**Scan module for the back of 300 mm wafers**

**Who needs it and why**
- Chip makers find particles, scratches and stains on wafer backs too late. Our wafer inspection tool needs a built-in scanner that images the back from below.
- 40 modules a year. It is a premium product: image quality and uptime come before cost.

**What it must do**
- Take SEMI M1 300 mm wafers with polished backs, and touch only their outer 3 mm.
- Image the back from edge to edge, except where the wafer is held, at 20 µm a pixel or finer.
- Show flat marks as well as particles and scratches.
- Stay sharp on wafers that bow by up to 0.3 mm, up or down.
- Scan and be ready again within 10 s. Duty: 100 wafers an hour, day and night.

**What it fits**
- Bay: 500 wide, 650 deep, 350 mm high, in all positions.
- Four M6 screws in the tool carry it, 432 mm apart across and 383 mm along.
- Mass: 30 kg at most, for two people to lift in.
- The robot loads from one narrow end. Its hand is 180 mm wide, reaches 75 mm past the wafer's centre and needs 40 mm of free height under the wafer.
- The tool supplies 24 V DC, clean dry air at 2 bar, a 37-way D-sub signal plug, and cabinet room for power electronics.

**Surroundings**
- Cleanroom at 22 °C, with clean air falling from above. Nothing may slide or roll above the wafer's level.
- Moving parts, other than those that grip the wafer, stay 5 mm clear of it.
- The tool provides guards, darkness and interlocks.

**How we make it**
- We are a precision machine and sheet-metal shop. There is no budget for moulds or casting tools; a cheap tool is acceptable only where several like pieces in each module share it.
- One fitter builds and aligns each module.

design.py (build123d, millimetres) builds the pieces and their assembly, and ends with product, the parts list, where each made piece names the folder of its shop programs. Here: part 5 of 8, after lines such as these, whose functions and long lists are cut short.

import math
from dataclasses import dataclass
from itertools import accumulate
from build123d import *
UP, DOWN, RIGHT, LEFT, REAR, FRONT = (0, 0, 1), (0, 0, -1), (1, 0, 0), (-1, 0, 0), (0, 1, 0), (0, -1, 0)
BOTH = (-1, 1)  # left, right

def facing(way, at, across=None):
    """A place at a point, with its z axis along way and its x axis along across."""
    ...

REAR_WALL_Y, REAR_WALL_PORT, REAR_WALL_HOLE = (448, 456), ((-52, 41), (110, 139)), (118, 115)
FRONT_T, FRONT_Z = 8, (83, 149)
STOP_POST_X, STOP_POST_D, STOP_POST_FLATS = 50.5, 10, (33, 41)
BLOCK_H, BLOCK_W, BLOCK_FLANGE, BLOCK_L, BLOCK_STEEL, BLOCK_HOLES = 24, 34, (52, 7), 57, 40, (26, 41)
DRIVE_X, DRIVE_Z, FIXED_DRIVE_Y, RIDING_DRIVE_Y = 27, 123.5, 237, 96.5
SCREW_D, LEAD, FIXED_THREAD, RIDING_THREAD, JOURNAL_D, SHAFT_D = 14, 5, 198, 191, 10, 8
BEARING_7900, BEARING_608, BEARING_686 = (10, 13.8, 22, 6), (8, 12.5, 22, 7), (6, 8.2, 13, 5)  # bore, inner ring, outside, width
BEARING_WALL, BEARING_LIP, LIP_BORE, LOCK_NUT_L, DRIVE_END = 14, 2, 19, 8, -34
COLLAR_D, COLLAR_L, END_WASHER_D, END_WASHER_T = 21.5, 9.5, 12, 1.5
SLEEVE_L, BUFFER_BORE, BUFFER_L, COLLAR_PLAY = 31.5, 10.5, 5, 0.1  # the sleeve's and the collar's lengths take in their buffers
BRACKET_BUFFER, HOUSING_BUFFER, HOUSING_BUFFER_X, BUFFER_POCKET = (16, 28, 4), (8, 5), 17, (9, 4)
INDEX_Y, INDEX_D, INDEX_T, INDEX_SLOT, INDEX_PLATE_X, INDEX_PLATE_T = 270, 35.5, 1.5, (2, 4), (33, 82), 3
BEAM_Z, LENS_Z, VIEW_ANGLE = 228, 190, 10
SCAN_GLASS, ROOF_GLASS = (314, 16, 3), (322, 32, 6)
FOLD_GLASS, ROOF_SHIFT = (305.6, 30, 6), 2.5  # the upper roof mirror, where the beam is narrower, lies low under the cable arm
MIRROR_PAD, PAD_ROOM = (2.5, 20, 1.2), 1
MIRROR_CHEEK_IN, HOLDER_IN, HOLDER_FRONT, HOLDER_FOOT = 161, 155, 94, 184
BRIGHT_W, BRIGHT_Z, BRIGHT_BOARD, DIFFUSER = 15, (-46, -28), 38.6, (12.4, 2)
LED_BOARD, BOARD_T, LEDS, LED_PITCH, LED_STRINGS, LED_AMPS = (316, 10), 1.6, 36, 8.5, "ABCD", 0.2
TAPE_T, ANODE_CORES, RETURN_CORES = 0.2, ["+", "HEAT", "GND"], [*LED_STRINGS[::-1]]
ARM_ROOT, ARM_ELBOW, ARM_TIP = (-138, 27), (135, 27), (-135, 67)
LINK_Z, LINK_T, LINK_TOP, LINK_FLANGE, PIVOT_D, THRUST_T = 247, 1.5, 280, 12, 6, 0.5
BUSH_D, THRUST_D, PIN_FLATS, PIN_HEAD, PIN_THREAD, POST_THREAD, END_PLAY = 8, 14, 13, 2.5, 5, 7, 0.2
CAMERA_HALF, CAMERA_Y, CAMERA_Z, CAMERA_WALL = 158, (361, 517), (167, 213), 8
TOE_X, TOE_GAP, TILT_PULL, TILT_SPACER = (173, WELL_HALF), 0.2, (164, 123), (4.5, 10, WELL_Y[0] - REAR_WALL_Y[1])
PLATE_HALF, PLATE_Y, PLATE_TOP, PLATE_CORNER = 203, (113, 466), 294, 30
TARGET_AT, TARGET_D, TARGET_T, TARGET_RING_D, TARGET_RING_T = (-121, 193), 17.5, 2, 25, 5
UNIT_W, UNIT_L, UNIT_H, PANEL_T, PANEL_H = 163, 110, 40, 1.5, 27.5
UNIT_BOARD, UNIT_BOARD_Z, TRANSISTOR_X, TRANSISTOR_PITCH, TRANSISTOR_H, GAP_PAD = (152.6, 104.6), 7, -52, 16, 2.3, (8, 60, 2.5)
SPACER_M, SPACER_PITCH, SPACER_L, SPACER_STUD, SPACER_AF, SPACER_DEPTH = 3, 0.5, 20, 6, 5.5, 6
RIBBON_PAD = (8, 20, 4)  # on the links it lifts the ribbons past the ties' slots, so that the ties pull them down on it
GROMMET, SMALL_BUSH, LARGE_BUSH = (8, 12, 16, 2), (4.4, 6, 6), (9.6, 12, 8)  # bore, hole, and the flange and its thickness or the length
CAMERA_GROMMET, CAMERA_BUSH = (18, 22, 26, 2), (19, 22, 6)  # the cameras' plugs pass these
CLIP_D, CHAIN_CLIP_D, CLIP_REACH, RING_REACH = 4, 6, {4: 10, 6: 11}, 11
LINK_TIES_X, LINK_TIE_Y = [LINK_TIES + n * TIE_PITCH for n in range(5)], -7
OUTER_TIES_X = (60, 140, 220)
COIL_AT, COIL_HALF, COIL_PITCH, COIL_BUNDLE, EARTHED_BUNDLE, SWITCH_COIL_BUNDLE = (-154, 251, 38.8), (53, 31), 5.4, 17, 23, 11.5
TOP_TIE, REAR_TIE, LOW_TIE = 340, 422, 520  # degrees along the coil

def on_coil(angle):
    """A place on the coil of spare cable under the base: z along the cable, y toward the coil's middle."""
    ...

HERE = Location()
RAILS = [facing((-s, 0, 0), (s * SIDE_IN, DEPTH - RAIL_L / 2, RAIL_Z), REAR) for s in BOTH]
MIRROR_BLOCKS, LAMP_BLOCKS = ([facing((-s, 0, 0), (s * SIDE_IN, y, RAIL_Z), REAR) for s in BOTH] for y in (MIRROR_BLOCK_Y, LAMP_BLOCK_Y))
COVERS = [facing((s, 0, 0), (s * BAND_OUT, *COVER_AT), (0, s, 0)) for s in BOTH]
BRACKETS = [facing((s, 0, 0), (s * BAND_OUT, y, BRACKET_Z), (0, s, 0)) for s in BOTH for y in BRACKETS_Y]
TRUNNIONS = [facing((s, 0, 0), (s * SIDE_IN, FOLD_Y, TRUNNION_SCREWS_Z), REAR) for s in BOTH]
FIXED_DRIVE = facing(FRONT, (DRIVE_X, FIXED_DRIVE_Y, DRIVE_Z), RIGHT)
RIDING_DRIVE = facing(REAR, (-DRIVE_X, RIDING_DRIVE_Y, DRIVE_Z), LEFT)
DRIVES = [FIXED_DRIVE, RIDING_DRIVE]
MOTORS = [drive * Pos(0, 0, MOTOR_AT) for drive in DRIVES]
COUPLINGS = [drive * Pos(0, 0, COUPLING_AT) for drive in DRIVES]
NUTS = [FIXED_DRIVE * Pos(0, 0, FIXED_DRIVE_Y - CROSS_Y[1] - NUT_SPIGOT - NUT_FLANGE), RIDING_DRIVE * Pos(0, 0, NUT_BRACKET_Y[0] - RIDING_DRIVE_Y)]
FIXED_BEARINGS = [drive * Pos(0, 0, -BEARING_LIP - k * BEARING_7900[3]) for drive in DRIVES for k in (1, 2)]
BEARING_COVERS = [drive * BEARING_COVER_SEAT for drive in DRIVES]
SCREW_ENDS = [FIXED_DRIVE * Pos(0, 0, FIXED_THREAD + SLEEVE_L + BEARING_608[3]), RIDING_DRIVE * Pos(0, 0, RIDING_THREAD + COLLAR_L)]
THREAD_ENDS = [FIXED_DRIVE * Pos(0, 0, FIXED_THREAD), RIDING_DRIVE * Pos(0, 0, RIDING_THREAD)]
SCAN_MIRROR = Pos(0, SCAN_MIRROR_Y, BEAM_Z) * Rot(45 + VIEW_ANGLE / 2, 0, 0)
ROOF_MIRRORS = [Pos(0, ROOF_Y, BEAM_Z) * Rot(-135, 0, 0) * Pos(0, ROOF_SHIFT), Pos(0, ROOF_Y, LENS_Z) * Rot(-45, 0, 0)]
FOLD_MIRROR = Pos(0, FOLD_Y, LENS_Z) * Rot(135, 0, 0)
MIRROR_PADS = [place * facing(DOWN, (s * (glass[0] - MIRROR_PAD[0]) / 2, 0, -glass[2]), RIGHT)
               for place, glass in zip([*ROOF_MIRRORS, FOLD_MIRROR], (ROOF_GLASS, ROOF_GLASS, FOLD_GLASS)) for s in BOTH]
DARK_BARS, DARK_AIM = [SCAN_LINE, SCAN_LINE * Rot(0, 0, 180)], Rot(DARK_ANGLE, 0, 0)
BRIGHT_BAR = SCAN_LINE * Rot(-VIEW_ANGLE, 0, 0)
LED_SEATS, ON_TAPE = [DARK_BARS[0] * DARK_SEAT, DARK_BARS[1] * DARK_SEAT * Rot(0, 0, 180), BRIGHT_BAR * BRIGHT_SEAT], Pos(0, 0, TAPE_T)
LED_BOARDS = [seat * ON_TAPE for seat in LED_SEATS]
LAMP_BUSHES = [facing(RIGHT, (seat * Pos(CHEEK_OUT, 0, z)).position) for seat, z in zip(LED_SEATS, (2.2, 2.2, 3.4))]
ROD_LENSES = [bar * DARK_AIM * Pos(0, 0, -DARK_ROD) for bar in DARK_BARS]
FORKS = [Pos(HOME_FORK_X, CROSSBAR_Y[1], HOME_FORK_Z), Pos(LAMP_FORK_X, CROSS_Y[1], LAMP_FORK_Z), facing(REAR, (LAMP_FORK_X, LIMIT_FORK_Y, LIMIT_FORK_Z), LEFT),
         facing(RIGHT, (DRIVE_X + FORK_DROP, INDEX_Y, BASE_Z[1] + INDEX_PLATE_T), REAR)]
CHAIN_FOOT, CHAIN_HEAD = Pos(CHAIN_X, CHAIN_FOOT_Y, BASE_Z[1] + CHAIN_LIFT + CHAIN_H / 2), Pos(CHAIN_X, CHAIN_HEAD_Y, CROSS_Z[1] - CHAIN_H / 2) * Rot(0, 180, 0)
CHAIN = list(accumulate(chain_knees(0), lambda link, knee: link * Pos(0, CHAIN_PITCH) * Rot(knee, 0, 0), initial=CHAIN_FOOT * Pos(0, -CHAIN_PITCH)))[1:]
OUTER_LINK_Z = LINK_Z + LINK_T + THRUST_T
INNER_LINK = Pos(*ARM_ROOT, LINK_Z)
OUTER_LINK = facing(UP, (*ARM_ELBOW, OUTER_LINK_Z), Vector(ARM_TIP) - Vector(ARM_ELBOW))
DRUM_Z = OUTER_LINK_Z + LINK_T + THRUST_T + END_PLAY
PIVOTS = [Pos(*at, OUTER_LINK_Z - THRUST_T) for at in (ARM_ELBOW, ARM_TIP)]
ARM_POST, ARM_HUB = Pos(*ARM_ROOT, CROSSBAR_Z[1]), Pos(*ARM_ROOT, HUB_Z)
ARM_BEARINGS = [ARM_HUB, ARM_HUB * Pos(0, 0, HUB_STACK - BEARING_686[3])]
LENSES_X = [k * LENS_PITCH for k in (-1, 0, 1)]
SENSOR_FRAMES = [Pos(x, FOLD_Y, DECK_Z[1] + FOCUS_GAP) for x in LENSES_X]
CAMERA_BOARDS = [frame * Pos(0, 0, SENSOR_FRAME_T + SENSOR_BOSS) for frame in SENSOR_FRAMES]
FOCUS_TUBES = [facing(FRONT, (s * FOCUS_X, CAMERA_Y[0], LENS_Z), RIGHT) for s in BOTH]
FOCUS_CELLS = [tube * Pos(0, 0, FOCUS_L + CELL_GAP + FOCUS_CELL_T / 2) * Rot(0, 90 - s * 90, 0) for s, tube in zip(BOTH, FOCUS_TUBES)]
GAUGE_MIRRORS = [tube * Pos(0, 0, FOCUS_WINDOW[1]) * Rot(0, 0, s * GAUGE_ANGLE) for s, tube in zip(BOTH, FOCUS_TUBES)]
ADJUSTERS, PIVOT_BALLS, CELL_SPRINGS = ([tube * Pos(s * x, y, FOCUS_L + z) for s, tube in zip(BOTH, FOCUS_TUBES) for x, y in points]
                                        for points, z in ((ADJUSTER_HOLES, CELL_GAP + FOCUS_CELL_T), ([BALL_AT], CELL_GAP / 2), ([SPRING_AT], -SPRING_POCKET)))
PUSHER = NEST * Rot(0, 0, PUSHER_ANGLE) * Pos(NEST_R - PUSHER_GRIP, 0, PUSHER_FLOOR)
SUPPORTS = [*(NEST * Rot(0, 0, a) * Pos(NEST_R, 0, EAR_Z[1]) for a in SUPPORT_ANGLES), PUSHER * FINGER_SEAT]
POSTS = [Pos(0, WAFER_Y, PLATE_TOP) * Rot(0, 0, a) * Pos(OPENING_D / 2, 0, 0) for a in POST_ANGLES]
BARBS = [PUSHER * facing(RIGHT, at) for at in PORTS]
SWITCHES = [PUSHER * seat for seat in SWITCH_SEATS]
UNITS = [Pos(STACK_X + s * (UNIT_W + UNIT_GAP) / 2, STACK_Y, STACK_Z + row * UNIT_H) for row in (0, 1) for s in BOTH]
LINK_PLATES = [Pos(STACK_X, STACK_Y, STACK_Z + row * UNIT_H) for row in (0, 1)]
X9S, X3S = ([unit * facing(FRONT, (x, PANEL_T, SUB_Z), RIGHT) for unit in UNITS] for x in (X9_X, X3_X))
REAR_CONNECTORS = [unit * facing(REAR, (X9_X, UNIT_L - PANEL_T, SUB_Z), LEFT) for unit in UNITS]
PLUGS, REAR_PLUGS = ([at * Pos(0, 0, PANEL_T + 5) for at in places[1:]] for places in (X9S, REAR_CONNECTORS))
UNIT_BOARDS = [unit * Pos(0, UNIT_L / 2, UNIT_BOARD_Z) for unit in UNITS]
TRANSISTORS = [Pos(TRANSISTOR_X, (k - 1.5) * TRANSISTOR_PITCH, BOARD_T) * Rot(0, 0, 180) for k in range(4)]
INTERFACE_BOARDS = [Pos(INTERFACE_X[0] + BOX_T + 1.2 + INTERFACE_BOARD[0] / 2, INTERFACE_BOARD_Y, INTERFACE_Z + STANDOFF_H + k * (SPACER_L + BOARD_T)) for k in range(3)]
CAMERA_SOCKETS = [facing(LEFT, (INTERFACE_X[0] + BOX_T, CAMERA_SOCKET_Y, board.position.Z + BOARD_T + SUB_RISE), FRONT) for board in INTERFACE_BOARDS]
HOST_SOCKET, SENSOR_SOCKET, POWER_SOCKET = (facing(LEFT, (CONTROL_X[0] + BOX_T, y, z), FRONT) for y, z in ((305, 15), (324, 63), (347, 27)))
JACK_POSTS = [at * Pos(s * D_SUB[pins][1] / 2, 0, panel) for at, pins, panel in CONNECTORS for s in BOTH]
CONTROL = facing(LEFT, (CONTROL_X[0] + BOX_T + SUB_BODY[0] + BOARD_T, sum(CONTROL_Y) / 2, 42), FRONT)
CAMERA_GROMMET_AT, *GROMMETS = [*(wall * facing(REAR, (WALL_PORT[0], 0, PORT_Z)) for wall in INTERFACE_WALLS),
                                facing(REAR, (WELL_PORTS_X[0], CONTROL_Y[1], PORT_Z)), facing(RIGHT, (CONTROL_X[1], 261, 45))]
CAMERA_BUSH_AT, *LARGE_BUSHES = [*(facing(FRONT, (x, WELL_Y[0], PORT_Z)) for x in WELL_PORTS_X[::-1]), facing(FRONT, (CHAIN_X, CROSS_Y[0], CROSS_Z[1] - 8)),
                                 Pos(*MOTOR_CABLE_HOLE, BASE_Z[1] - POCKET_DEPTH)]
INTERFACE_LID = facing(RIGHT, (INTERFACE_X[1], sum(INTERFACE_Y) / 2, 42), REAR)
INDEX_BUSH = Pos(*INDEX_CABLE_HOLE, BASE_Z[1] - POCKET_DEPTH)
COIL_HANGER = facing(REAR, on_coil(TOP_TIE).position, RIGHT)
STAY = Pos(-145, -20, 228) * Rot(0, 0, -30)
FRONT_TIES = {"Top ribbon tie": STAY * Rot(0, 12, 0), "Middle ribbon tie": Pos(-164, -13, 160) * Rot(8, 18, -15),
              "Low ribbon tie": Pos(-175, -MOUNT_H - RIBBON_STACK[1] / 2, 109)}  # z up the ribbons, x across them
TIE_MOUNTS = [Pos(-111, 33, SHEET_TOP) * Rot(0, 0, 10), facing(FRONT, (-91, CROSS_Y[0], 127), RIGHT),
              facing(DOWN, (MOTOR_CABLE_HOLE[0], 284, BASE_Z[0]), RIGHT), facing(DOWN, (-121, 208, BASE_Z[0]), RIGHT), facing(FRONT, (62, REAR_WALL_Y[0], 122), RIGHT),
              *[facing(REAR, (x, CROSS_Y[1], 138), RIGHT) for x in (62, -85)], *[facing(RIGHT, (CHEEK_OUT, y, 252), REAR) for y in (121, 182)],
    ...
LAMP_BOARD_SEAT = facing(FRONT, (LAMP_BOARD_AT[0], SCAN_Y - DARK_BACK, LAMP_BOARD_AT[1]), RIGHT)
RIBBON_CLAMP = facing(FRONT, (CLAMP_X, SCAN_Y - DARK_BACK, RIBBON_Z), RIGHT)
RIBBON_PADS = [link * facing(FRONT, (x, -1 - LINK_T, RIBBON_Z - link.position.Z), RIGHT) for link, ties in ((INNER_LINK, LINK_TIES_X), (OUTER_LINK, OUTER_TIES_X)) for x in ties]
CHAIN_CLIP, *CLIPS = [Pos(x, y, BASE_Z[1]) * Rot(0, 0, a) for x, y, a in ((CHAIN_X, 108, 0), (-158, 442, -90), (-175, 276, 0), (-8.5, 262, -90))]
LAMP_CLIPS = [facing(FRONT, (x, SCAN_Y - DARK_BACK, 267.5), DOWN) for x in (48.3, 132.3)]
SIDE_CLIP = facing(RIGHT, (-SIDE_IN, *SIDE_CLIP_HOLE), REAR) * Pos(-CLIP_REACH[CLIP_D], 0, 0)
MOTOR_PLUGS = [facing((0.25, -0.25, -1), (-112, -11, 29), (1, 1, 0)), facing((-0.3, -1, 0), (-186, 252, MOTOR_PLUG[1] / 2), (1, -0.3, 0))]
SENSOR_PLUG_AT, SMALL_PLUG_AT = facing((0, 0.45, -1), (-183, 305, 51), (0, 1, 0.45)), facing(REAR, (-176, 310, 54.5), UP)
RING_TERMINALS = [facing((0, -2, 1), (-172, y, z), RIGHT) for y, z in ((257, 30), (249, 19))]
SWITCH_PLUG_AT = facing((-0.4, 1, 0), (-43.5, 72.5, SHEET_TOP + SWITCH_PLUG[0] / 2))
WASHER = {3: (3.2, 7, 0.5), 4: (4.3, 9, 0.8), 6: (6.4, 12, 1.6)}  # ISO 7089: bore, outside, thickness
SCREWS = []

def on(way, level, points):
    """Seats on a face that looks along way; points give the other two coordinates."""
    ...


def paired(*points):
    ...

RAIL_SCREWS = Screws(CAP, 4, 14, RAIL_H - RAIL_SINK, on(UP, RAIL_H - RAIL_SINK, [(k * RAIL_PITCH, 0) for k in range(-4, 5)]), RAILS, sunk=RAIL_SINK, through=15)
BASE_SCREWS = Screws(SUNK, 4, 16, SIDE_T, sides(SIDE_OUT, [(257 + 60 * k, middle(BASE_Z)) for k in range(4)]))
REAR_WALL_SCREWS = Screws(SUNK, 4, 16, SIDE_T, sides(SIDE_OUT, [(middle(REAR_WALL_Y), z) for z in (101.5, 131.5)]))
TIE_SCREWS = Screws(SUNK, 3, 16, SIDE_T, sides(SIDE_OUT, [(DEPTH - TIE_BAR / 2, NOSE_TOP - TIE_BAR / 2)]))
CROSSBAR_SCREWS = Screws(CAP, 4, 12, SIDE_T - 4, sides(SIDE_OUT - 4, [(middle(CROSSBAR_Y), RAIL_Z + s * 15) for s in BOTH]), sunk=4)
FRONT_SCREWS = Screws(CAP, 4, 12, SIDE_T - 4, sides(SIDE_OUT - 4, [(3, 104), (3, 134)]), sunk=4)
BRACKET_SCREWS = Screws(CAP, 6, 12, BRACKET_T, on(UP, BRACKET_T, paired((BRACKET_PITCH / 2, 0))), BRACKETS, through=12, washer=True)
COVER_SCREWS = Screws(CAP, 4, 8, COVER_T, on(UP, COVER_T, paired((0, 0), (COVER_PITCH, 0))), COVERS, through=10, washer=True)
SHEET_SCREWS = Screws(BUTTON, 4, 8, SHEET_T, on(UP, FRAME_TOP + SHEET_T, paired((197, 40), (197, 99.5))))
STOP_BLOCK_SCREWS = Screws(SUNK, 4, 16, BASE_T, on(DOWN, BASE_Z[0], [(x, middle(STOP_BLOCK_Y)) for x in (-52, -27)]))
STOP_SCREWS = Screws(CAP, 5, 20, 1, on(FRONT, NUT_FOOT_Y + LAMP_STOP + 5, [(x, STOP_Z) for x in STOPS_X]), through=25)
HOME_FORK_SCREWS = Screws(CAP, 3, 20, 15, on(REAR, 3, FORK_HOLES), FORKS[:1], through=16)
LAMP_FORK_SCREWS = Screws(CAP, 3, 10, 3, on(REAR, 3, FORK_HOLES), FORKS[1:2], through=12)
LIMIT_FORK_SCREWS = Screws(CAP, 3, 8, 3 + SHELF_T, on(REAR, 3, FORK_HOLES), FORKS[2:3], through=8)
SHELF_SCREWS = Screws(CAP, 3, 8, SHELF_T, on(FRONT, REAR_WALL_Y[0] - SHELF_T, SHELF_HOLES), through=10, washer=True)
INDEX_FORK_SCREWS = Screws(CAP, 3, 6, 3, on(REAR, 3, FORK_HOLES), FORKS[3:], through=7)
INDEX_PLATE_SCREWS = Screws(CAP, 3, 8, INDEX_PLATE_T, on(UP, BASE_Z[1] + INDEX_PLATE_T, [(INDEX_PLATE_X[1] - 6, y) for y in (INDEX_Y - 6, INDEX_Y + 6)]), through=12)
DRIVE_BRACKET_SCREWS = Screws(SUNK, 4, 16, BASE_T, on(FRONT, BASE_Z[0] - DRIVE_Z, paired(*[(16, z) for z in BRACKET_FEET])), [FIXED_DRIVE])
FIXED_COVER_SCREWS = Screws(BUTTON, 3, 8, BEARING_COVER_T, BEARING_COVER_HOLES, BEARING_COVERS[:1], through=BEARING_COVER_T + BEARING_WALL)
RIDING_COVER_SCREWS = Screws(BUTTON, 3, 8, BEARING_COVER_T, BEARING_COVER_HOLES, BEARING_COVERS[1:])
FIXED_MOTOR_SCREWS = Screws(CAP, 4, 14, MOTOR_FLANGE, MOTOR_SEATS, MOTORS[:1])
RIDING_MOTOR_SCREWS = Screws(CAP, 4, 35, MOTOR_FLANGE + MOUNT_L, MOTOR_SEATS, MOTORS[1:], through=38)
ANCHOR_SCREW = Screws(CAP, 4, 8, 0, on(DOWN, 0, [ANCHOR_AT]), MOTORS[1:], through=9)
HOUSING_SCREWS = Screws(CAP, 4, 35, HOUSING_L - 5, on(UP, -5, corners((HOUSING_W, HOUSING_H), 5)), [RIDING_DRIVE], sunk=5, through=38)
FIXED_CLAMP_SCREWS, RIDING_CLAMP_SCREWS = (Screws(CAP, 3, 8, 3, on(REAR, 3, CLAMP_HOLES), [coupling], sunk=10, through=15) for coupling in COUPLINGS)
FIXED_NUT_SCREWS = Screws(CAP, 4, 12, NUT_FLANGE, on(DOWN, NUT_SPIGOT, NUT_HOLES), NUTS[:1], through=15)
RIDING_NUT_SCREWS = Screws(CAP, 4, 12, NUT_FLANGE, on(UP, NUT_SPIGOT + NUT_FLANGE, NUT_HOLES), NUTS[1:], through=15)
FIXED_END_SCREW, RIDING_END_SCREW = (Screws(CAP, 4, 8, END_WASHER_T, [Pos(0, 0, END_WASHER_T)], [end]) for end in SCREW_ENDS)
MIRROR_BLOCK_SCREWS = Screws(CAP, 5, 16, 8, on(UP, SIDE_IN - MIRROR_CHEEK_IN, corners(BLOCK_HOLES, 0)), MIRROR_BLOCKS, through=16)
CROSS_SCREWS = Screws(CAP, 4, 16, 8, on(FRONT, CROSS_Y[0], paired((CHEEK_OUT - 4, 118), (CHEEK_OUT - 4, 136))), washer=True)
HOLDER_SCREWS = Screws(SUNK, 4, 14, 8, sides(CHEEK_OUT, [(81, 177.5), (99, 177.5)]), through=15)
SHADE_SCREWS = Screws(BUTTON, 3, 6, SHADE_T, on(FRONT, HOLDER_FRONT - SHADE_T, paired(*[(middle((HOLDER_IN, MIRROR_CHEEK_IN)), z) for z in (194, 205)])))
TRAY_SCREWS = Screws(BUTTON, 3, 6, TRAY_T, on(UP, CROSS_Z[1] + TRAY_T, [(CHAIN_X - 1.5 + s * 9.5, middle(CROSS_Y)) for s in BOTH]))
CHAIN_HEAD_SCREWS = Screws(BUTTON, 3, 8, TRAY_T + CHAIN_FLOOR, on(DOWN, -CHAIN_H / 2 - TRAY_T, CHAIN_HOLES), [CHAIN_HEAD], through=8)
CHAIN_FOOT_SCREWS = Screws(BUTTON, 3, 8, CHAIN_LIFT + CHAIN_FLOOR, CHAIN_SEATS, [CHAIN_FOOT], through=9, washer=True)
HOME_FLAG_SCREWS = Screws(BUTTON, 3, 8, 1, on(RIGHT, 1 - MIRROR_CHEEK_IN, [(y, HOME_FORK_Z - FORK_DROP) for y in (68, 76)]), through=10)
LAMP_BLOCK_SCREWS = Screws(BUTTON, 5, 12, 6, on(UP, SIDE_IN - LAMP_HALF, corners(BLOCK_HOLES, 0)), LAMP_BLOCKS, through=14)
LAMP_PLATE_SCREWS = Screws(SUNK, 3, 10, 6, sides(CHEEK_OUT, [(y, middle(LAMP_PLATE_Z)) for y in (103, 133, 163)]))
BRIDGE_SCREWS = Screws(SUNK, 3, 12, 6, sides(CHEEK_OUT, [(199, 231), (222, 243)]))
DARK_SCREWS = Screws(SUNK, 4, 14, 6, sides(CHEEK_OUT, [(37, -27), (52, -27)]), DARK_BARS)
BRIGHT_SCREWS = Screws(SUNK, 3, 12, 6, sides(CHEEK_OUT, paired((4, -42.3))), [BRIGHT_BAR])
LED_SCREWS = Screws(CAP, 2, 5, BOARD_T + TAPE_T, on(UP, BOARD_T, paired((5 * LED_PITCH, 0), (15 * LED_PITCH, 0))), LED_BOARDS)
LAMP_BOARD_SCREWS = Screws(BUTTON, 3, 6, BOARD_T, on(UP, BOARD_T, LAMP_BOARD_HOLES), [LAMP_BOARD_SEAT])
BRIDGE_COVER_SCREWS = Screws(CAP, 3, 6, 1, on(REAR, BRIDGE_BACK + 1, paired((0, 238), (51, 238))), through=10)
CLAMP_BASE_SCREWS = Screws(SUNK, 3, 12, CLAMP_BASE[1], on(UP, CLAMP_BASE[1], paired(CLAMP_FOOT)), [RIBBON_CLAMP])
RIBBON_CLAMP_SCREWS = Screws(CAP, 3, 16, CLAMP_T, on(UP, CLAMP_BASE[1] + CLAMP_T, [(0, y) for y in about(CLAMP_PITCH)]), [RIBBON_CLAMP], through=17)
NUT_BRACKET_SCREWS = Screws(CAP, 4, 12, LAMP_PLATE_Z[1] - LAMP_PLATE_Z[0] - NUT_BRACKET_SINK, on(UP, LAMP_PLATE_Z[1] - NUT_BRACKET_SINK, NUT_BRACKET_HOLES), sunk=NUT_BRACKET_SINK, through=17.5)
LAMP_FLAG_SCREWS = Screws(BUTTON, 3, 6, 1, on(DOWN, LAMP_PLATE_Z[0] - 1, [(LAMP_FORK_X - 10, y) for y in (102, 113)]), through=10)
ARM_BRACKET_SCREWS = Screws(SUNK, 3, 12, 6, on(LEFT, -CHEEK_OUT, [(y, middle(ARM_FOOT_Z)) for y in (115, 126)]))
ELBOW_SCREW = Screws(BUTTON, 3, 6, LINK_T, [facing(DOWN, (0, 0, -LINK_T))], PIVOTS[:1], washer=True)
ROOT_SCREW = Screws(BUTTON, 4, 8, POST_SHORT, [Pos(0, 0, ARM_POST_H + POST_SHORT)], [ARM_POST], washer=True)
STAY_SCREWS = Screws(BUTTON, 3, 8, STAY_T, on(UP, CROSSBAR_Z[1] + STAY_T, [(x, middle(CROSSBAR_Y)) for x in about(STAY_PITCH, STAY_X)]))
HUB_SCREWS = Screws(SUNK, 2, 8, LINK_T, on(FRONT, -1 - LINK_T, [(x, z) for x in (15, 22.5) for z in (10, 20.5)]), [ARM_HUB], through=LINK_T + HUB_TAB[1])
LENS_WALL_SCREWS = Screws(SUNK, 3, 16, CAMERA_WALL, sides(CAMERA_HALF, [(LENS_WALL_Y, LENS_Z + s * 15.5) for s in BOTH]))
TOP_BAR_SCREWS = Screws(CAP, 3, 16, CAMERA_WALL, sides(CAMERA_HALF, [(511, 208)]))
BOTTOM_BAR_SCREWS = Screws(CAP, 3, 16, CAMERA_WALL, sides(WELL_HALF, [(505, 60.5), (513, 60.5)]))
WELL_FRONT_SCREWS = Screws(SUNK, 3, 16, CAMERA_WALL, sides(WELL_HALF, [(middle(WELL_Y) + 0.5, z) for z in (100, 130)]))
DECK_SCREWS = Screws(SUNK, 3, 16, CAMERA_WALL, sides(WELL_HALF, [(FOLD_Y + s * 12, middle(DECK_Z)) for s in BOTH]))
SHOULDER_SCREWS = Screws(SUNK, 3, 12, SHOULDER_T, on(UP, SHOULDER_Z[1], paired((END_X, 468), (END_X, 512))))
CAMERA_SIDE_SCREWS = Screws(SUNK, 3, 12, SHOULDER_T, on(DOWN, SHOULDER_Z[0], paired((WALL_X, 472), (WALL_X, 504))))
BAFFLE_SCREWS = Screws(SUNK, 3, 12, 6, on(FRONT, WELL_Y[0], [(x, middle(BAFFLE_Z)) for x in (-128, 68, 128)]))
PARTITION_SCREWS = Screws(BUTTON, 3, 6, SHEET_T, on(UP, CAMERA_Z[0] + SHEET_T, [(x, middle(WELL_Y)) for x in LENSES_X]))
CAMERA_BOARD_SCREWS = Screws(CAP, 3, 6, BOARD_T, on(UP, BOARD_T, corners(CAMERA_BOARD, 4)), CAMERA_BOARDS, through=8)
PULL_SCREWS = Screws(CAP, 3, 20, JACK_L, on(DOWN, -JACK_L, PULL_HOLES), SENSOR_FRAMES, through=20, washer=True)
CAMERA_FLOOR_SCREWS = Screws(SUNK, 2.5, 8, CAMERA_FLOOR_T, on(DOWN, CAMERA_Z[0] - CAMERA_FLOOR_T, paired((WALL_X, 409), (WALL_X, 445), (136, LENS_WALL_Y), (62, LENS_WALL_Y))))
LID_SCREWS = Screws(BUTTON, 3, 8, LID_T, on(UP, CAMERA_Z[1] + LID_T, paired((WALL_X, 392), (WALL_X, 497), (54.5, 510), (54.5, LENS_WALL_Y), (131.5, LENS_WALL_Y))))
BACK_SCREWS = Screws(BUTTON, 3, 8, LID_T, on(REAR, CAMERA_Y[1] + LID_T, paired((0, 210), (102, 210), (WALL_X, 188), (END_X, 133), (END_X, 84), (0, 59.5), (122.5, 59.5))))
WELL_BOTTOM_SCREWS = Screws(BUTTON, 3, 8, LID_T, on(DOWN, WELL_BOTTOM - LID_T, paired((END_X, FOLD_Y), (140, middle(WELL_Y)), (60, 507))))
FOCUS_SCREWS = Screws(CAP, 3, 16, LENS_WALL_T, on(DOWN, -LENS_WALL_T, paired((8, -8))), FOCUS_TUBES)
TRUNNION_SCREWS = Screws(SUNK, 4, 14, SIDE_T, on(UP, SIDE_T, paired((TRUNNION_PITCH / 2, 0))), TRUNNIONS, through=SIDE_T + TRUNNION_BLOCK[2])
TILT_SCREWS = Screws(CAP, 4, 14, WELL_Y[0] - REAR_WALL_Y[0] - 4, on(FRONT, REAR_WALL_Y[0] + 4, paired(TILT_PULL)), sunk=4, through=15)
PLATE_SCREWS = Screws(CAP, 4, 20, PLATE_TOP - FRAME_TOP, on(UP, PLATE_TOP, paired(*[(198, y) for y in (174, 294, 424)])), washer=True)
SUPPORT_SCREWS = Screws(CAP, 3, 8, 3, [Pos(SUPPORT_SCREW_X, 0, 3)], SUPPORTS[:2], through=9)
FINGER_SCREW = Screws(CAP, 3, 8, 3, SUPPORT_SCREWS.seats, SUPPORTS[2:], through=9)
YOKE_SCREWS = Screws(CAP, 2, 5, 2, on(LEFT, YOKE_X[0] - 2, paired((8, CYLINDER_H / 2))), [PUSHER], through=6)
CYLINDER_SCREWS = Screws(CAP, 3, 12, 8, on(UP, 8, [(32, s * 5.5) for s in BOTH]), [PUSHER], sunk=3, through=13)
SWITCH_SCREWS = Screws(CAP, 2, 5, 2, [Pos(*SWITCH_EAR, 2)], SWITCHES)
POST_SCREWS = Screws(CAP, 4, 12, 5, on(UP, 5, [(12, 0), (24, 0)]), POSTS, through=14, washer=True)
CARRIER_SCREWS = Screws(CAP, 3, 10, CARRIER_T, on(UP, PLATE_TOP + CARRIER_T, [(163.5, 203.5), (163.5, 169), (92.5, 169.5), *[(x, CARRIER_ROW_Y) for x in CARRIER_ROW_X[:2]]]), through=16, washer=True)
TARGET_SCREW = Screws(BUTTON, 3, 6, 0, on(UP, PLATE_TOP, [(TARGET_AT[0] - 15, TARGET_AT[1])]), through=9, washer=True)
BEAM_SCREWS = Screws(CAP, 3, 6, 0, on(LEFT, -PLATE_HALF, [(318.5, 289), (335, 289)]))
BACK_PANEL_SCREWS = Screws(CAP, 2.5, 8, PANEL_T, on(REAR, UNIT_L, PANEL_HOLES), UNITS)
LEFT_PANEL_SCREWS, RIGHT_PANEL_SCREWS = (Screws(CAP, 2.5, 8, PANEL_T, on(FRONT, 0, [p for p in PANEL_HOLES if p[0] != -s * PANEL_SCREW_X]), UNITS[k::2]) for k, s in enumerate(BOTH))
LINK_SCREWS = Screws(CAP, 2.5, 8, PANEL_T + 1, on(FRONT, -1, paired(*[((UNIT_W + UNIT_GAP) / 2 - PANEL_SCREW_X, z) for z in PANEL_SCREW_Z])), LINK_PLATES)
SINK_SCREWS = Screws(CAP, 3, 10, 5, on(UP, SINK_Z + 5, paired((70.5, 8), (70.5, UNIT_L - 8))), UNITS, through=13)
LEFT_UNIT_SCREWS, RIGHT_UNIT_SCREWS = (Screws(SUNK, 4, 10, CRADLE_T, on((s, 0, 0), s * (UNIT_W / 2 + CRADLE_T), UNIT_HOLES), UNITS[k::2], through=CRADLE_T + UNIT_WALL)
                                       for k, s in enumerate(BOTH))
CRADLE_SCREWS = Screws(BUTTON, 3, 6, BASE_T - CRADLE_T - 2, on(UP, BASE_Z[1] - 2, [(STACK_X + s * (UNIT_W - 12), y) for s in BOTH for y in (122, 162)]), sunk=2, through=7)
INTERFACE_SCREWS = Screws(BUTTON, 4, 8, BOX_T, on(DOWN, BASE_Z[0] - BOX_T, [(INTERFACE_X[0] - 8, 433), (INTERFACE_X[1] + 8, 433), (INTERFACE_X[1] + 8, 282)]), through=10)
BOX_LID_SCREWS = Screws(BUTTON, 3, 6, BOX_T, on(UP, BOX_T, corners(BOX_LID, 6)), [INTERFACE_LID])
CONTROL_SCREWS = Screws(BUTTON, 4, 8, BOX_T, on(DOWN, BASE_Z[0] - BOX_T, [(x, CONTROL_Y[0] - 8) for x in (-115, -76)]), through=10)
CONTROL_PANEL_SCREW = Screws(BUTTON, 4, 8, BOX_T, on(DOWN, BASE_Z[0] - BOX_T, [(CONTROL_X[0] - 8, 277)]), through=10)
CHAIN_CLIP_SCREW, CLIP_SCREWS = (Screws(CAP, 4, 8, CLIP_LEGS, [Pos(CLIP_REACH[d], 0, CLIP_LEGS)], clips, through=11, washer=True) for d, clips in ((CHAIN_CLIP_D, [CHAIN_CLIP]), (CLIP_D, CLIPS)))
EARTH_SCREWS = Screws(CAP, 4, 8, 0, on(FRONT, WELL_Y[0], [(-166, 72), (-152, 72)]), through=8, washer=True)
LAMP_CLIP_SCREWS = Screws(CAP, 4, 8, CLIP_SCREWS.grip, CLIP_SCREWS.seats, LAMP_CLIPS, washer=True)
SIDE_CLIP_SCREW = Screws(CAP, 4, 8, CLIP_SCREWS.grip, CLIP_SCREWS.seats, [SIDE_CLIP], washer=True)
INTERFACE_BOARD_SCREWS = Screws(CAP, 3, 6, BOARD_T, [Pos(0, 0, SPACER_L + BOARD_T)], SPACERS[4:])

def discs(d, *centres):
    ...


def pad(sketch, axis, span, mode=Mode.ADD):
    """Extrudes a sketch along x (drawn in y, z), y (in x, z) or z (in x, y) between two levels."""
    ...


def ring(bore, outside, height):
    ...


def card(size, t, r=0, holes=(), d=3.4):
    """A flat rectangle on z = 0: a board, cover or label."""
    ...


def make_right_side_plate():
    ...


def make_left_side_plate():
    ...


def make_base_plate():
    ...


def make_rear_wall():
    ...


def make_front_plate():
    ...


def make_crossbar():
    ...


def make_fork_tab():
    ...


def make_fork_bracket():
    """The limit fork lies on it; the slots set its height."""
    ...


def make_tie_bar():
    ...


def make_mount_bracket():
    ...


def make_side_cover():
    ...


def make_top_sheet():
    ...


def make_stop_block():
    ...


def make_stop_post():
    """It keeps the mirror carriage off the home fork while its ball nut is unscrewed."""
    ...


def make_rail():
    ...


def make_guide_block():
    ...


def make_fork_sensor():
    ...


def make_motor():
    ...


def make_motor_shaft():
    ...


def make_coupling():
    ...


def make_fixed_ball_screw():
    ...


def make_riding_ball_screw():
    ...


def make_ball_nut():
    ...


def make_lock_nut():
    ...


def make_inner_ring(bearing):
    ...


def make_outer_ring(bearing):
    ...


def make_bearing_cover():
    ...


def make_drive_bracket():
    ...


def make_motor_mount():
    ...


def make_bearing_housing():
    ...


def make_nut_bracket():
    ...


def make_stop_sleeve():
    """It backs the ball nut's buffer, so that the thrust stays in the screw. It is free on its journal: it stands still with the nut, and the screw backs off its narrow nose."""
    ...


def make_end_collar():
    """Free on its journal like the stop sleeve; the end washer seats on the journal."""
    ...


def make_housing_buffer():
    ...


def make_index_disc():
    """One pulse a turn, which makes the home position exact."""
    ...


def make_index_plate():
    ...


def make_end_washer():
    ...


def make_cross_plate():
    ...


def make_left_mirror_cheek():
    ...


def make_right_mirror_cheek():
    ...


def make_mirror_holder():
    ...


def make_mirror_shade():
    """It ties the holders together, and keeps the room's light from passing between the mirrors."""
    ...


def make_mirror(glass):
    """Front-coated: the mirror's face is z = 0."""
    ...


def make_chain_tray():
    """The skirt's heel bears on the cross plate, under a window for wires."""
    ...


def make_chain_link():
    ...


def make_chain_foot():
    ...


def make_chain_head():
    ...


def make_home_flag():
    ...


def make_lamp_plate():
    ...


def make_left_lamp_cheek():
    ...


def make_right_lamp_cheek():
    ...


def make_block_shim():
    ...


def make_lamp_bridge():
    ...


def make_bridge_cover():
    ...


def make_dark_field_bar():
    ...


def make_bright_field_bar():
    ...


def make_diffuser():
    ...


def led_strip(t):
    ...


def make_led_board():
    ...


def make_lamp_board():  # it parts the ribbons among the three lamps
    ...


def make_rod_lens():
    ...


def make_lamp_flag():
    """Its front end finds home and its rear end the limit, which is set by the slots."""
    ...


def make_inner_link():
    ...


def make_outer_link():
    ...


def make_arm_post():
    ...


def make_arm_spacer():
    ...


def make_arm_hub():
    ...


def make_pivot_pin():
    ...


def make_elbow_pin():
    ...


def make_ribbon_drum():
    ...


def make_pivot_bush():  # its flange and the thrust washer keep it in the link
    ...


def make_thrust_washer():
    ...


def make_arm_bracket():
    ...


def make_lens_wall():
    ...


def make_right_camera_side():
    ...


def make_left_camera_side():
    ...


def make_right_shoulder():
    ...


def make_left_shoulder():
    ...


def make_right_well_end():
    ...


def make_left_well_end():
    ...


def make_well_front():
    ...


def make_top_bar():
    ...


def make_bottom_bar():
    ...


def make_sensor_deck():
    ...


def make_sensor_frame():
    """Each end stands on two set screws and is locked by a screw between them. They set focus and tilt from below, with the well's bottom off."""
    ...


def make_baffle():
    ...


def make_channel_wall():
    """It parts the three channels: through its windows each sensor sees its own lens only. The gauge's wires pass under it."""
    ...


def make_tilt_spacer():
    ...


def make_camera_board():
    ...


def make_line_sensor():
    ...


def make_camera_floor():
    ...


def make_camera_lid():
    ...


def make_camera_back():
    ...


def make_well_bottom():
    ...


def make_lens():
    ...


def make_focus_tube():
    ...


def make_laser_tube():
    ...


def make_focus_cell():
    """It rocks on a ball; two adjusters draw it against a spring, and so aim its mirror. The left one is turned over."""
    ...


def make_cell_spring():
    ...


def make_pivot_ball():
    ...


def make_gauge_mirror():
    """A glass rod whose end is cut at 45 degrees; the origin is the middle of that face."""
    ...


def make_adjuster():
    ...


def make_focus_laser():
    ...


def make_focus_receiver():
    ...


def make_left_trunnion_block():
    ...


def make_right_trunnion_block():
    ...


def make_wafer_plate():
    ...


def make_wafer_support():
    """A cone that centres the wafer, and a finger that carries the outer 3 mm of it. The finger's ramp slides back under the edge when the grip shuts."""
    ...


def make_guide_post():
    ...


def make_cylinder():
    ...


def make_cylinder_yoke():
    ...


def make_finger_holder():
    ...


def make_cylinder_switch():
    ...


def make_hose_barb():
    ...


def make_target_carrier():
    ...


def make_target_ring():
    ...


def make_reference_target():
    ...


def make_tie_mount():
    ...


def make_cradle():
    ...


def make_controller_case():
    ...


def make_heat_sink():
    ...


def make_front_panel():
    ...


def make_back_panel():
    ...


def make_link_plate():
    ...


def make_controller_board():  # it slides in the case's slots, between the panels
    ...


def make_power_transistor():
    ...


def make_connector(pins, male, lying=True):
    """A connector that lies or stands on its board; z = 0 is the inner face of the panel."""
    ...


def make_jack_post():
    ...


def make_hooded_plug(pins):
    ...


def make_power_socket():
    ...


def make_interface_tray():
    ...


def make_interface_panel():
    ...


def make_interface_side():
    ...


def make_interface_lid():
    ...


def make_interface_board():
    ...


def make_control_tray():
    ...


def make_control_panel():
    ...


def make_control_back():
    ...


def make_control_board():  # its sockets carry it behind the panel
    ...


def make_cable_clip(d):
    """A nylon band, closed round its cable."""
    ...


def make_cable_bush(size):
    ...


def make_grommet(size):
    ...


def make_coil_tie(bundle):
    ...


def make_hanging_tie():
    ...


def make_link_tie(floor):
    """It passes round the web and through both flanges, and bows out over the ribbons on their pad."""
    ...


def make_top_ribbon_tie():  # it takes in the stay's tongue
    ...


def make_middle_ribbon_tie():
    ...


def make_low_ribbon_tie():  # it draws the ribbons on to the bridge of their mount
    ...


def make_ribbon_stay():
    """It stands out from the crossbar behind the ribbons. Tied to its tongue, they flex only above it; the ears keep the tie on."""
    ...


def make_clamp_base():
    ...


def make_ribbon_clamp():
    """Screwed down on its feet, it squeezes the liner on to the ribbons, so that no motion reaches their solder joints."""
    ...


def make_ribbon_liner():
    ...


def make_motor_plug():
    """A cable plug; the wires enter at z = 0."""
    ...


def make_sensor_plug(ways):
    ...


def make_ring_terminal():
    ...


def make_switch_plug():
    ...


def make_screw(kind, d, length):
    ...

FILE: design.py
def make_spacer_standoff():
    up, down = (Align.CENTER, Align.CENTER, Align.MIN), (Align.CENTER, Align.CENTER, Align.MAX)
    with BuildPart() as standoff:
        Cylinder(0.59 * SPACER_AF, SPACER_L, align=up)
        chamfer(standoff.edges().filter_by(GeomType.CIRCLE), 0.08 * SPACER_AF)  # turned ends, which cut the hexagon's corners
        with BuildSketch():
            RegularPolygon(SPACER_AF / 2, 6, major_radius=False, rotation=30)
        extrude(amount=SPACER_L, mode=Mode.INTERSECT)
        with Locations((0, 0, SPACER_L)):
            Cylinder(SPACER_M / 2, SPACER_DEPTH, align=down, mode=Mode.SUBTRACT)  # female thread, at its major diameter
        Cylinder(SPACER_M / 2 - 0.65 * SPACER_PITCH, 1.5 * SPACER_PITCH, align=down)  # undercut
        with Locations((0, 0, -1.5 * SPACER_PITCH)):
            Cylinder(SPACER_M / 2, SPACER_STUD - 1.5 * SPACER_PITCH, align=down)  # stud
        chamfer(standoff.edges().group_by(Axis.Z)[0], 0.6 * SPACER_PITCH)
    return standoff.part


def make_dowel(d, length):
    with BuildPart() as p:
        pad(discs(d), "z", (0, length))
        chamfer(p.edges().filter_by(GeomType.CIRCLE), d / 10)
    return p.part


def placed(piece, places):
    return [place * piece for place in places]

def screws(kind, d, length):
    return placed(make_screw(kind, d, length), [at * Pos(0, 0, s.lift) for s in SCREWS if (s.kind, s.d, s.length) == (kind, d, length) for at in s.places])


def washers(d):
    return placed(ring(*WASHER[d]), [at for s in SCREWS if s.washer and s.d == d for at in s.places])


if __name__ == "__main__":
    assembly = Compound(children=[
        HERE * make_base_plate(),  # Base plate
        HERE * make_left_side_plate(),  # Left side plate
        HERE * make_right_side_plate(),  # Right side plate
        HERE * make_rear_wall(),  # Rear wall
        HERE * make_front_plate(),  # Front plate
        HERE * make_crossbar(),  # Crossbar
        HERE * make_tie_bar(),  # Tie bar
        HERE * make_top_sheet(),  # Top sheet
        HERE * make_stop_block(),  # Stop block
        facing(REAR, (STOP_POST_X, FRONT_T, DRIVE_Z)) * make_stop_post(),  # Stop post
        *placed(make_mount_bracket(), BRACKETS),  # Mount bracket
        *placed(make_side_cover(), COVERS),  # Side cover
        *placed(make_rail(), RAILS),  # Guide rail
        *placed(make_guide_block(), MIRROR_BLOCKS + LAMP_BLOCKS),  # Guide block
        *placed(make_fork_sensor(), FORKS),  # Fork sensor
        FORKS[0] * make_fork_tab(),  # Fork tab
        HERE * make_fork_bracket(),  # Fork bracket

        *placed(make_motor(), MOTORS),  # Motor
        *placed(make_motor_shaft(), MOTORS),  # Motor shaft
        *placed(make_coupling(), COUPLINGS),  # Coupling
        FIXED_DRIVE * make_fixed_ball_screw(),  # Fixed ball screw
        RIDING_DRIVE * make_riding_ball_screw(),  # Riding ball screw
        NUTS[0] * make_ball_nut(),  # Mirror ball nut
        NUTS[1] * make_ball_nut(),  # Lamp ball nut
        *placed(make_lock_nut(), [drive * Pos(0, 0, -BEARING_WALL - LOCK_NUT_L) for drive in DRIVES]),  # Lock nut
        *placed(make_inner_ring(BEARING_7900), FIXED_BEARINGS),  # Fixed bearing inner ring
        *placed(make_outer_ring(BEARING_7900), FIXED_BEARINGS),  # Fixed bearing outer ring
        FIXED_DRIVE * Pos(0, 0, FIXED_THREAD + SLEEVE_L) * make_inner_ring(BEARING_608),  # Floating bearing inner ring
        FIXED_DRIVE * Pos(0, 0, FIXED_THREAD + SLEEVE_L) * make_outer_ring(BEARING_608),  # Floating bearing outer ring
        *placed(make_bearing_cover(), BEARING_COVERS),  # Bearing cover
        FIXED_DRIVE * make_drive_bracket(),  # Drive bracket
        MOTORS[1] * make_motor_mount(),  # Motor mount
        RIDING_DRIVE * make_bearing_housing(),  # Bearing housing
        HERE * make_nut_bracket(),  # Nut bracket
        THREAD_ENDS[0] * Pos(0, 0, BUFFER_L) * make_stop_sleeve(),  # Stop sleeve
        THREAD_ENDS[1] * Pos(0, 0, BUFFER_L) * make_end_collar(),  # End collar
        *placed(ring(BUFFER_BORE, COLLAR_D, BUFFER_L), THREAD_ENDS),  # End buffer
        FIXED_DRIVE * ring(*BRACKET_BUFFER),  # Bracket buffer
        *placed(make_housing_buffer(), [RIDING_DRIVE * Pos(s * HOUSING_BUFFER_X, 0, -BUFFER_POCKET[1]) for s in BOTH]),  # Housing buffer
        *placed(make_end_washer(), SCREW_ENDS),  # End washer
        facing(FRONT, (DRIVE_X, INDEX_Y, DRIVE_Z), RIGHT) * Rot(0, 0, 50) * make_index_disc(),  # Index disc
        HERE * make_index_plate(),  # Index plate

        HERE * make_cross_plate(),  # Cross plate
        HERE * make_left_mirror_cheek(),  # Left mirror cheek
        HERE * make_right_mirror_cheek(),  # Right mirror cheek
        *placed(make_mirror_holder(), [Pos(-HOLDER_IN - MIRROR_CHEEK_IN, 0, 0), HERE]),  # Mirror holder
        *placed(make_mirror(ROOF_GLASS), ROOF_MIRRORS),  # Roof mirror
        HERE * make_mirror_shade(),  # Mirror shade
        HERE * make_chain_tray(),  # Chain tray
        CHAIN_FOOT * make_chain_foot(),  # Chain foot
        *placed(make_chain_link(), CHAIN),  # Chain link
        CHAIN_HEAD * make_chain_head(),  # Chain head
        HERE * make_home_flag(),  # Home flag

        HERE * make_lamp_plate(),  # Lamp plate
        HERE * make_left_lamp_cheek(),  # Left lamp cheek
        HERE * make_right_lamp_cheek(),  # Right lamp cheek
        LAMP_BLOCKS[1] * Pos(0, 0, BLOCK_H) * make_block_shim(),  # Block shim
        HERE * make_lamp_bridge(),  # Lamp bridge
        HERE * make_bridge_cover(),  # Bridge cover
        SCAN_MIRROR * make_mirror(SCAN_GLASS),  # Scan mirror
        *placed(make_dark_field_bar(), DARK_BARS),  # Dark field bar
        BRIGHT_BAR * make_bright_field_bar(),  # Bright field bar
        BRIGHT_BAR * Pos(0, 0, BRIGHT_Z[1] - DIFFUSER[1]) * make_diffuser(),  # Diffuser
        *placed(led_strip(TAPE_T), LED_SEATS),  # Thermal tape
        *placed(make_led_board(), LED_BOARDS),  # LED board
        LAMP_BOARD_SEAT * make_lamp_board(),  # Lamp board
        *placed(make_rod_lens(), ROD_LENSES),  # Rod lens
        HERE * make_lamp_flag(),  # Lamp flag

        INNER_LINK * make_inner_link(),  # Inner link
        OUTER_LINK * make_outer_link(),  # Outer link
        ARM_POST * make_arm_post(),  # Arm post
        ARM_HUB * make_arm_hub(),  # Arm hub
        ARM_HUB * Pos(0, 0, BEARING_686[3]) * make_arm_spacer(),  # Arm spacer
        *placed(make_inner_ring(BEARING_686), ARM_BEARINGS),  # Arm bearing inner ring
        *placed(make_outer_ring(BEARING_686), ARM_BEARINGS),  # Arm bearing outer ring
        PIVOTS[1] * make_pivot_pin(),  # Pivot pin
        PIVOTS[0] * make_elbow_pin(),  # Elbow pin
        Pos(*ARM_ELBOW, DRUM_Z) * make_ribbon_drum(),  # Ribbon drum
        *placed(make_pivot_bush(), PIVOTS),  # Pivot bush
        *placed(make_thrust_washer(), [at * Pos(0, 0, THRUST_T + LINK_T + END_PLAY) for at in PIVOTS]),  # Thrust washer
        HERE * make_arm_bracket(),  # Arm bracket

        HERE * make_lens_wall(),  # Lens wall
        HERE * make_left_camera_side(),  # Left camera side
        HERE * make_right_camera_side(),  # Right camera side
        HERE * make_left_shoulder(),  # Left shoulder
        HERE * make_right_shoulder(),  # Right shoulder
        HERE * make_left_well_end(),  # Left well end
        HERE * make_right_well_end(),  # Right well end
        HERE * make_well_front(),  # Well front
        HERE * make_top_bar(),  # Top bar
        HERE * make_bottom_bar(),  # Bottom bar
        HERE * make_sensor_deck(),  # Sensor deck
        HERE * make_baffle(),  # Baffle
        HERE * make_channel_wall(),  # Channel wall
        HERE * make_camera_floor(),  # Camera floor
        HERE * make_camera_lid(),  # Camera lid
        HERE * make_camera_back(),  # Camera back
        HERE * make_well_bottom(),  # Well bottom
        *placed(make_sensor_frame(), SENSOR_FRAMES),  # Sensor frame
        *placed(make_camera_board(), CAMERA_BOARDS),  # Camera board
        *placed(make_line_sensor(), [board * Pos(0, 0, BOARD_T) for board in CAMERA_BOARDS]),  # Line sensor
        FOLD_MIRROR * make_mirror(FOLD_GLASS),  # Fold mirror
        *placed(card(MIRROR_PAD[:2], MIRROR_PAD[2]), MIRROR_PADS),  # Mirror pad
        *placed(make_lens(), on(FRONT, CAMERA_Y[0], [(x, LENS_Z) for x in LENSES_X])),  # Lens
        FOCUS_TUBES[0] * make_laser_tube(),  # Laser tube
        FOCUS_TUBES[1] * make_focus_tube(),  # Focus tube
        FOCUS_TUBES[0] * make_focus_laser(),  # Focus laser
        FOCUS_TUBES[1] * make_focus_receiver(),  # Focus receiver
        *placed(make_focus_cell(), FOCUS_CELLS),  # Focus cell
        *placed(make_gauge_mirror(), GAUGE_MIRRORS),  # Gauge mirror
        *placed(make_pivot_ball(), PIVOT_BALLS),  # Pivot ball
        *placed(make_cell_spring(), CELL_SPRINGS),  # Cell spring
        *placed(make_adjuster(), ADJUSTERS),  # Adjuster
        TRUNNIONS[0] * make_left_trunnion_block(),  # Left trunnion block

        TRUNNIONS[1] * make_right_trunnion_block(),  # Right trunnion block
        *placed(make_tilt_spacer(), on(REAR, REAR_WALL_Y[1], paired(TILT_PULL))),  # Tilt spacer

        HERE * make_wafer_plate(),  # Wafer plate
        *placed(make_wafer_support(), SUPPORTS),  # Wafer support
        *placed(make_guide_post(), POSTS),  # Guide post
        PUSHER * make_cylinder(),  # Cylinder
        PUSHER * make_cylinder_yoke(),  # Cylinder yoke
        PUSHER * make_finger_holder(),  # Finger holder
        *placed(make_cylinder_switch(), SWITCHES),  # Cylinder switch
        *placed(make_hose_barb(), BARBS),  # Hose barb
        HERE * make_target_carrier(),  # Target carrier
        Pos(*TARGET_AT, PLATE_TOP - TARGET_RING_T) * make_target_ring(),  # Target ring
        Pos(*TARGET_AT, PLATE_TOP - TARGET_T) * make_reference_target(),  # Reference target

        HERE * make_cradle(),  # Cradle
        *placed(make_controller_case(), UNITS),  # Controller case
        *placed(make_heat_sink(), UNITS),  # Heat sink
        *placed(make_front_panel(), UNITS),  # Front panel
        *placed(make_back_panel(), [unit * Pos(0, UNIT_L - PANEL_T, 0) for unit in UNITS]),  # Back panel
        *placed(make_controller_board(), UNIT_BOARDS),  # Controller board
        *placed(make_power_transistor(), [board * at for board in UNIT_BOARDS for at in TRANSISTORS]),  # Power transistor
        *placed(card(GAP_PAD[:2], GAP_PAD[2]), [board * Pos(TRANSISTOR_X, 0, BOARD_T + TRANSISTOR_H) for board in UNIT_BOARDS]),  # Gap pad
        *placed(make_link_plate(), LINK_PLATES),  # Link plate
        *placed(make_connector(15, True), X9S),  # Lamp connector
        *placed(make_connector(9, True), X3S),  # Supply connector
        *placed(make_connector(9, True), REAR_CONNECTORS),  # Thermistor connector
        *placed(make_connector(20, False), CAMERA_SOCKETS),  # Camera socket
        HOST_SOCKET * make_connector(37, False, lying=False),  # Host socket
        SENSOR_SOCKET * make_connector(15, False, lying=False),  # Sensor socket
        POWER_SOCKET * make_power_socket(),  # Power socket
        *placed(make_jack_post(), JACK_POSTS),  # Jack post
        *placed(make_hooded_plug(15), PLUGS),  # Lamp plug
        *placed(make_hooded_plug(9), REAR_PLUGS),  # Thermistor plug
        HERE * make_interface_tray(),  # Interface tray
        HERE * make_interface_panel(),  # Interface panel
        HERE * make_interface_side(),  # Interface side
        INTERFACE_LID * make_interface_lid(),  # Interface lid
        *placed(make_interface_board(), INTERFACE_BOARDS),  # Interface board
        HERE * make_control_tray(),  # Control tray
        HERE * make_control_panel(),  # Control panel
        HERE * make_control_back(),  # Control back
        CONTROL * make_control_board(),  # Control board

        *placed(make_tie_mount(), TIE_MOUNTS),  # Tie mount
        STAY * make_ribbon_stay(),  # Ribbon stay
        RIBBON_CLAMP * make_clamp_base(),  # Clamp base
        RIBBON_CLAMP * make_ribbon_clamp(),  # Ribbon clamp
        RIBBON_CLAMP * make_ribbon_liner(),  # Ribbon liner
        *placed(card(RIBBON_PAD[:2], RIBBON_PAD[2]), RIBBON_PADS),  # Ribbon pad
        CHAIN_CLIP * make_cable_clip(CHAIN_CLIP_D),  # Chain clip
        *placed(make_cable_clip(CLIP_D), [*CLIPS, SIDE_CLIP]),  # Cable clip
        *placed(make_cable_clip(CLIP_D), LAMP_CLIPS),  # Lamp clip
        *placed(make_cable_bush(SMALL_BUSH), [*LAMP_BUSHES, INDEX_BUSH]),  # Small cable bush
        *placed(make_cable_bush(LARGE_BUSH), LARGE_BUSHES),  # Large cable bush
        CAMERA_BUSH_AT * make_cable_bush(CAMERA_BUSH),  # Camera cable bush
        *placed(make_grommet(GROMMET), GROMMETS),  # Grommet
        CAMERA_GROMMET_AT * make_grommet(CAMERA_GROMMET),  # Camera grommet
        *placed(make_motor_plug(), MOTOR_PLUGS),  # Motor plug
        SENSOR_PLUG_AT * make_sensor_plug(6),  # Sensor plug
        SMALL_PLUG_AT * make_sensor_plug(3),  # Small sensor plug
        *placed(make_ring_terminal(), RING_TERMINALS),  # Ring terminal
        SWITCH_PLUG_AT * make_switch_plug(),  # Switch plug
        *placed(make_link_tie(LINK_Z), [INNER_LINK * facing(RIGHT, (x, 0, 0), REAR) for x in LINK_TIES_X]),  # Link tie
        *placed(make_link_tie(OUTER_LINK_Z), [OUTER_LINK * facing(RIGHT, (x, 0, 0), REAR) for x in OUTER_TIES_X]),  # Outer link tie
        FRONT_TIES["Top ribbon tie"] * Rot(0, 0, 180) * make_top_ribbon_tie(),  # Top ribbon tie
        FRONT_TIES["Middle ribbon tie"] * Rot(0, 0, 180) * make_middle_ribbon_tie(),  # Middle ribbon tie
        FRONT_TIES["Low ribbon tie"] * Rot(0, 0, 180) * make_low_ribbon_tie(),  # Low ribbon tie
        COIL_HANGER * make_hanging_tie(),  # Top coil tie
        on_coil(REAR_TIE) * Rot(0, 0, -60) * make_coil_tie(EARTHED_BUNDLE),  # Rear coil tie
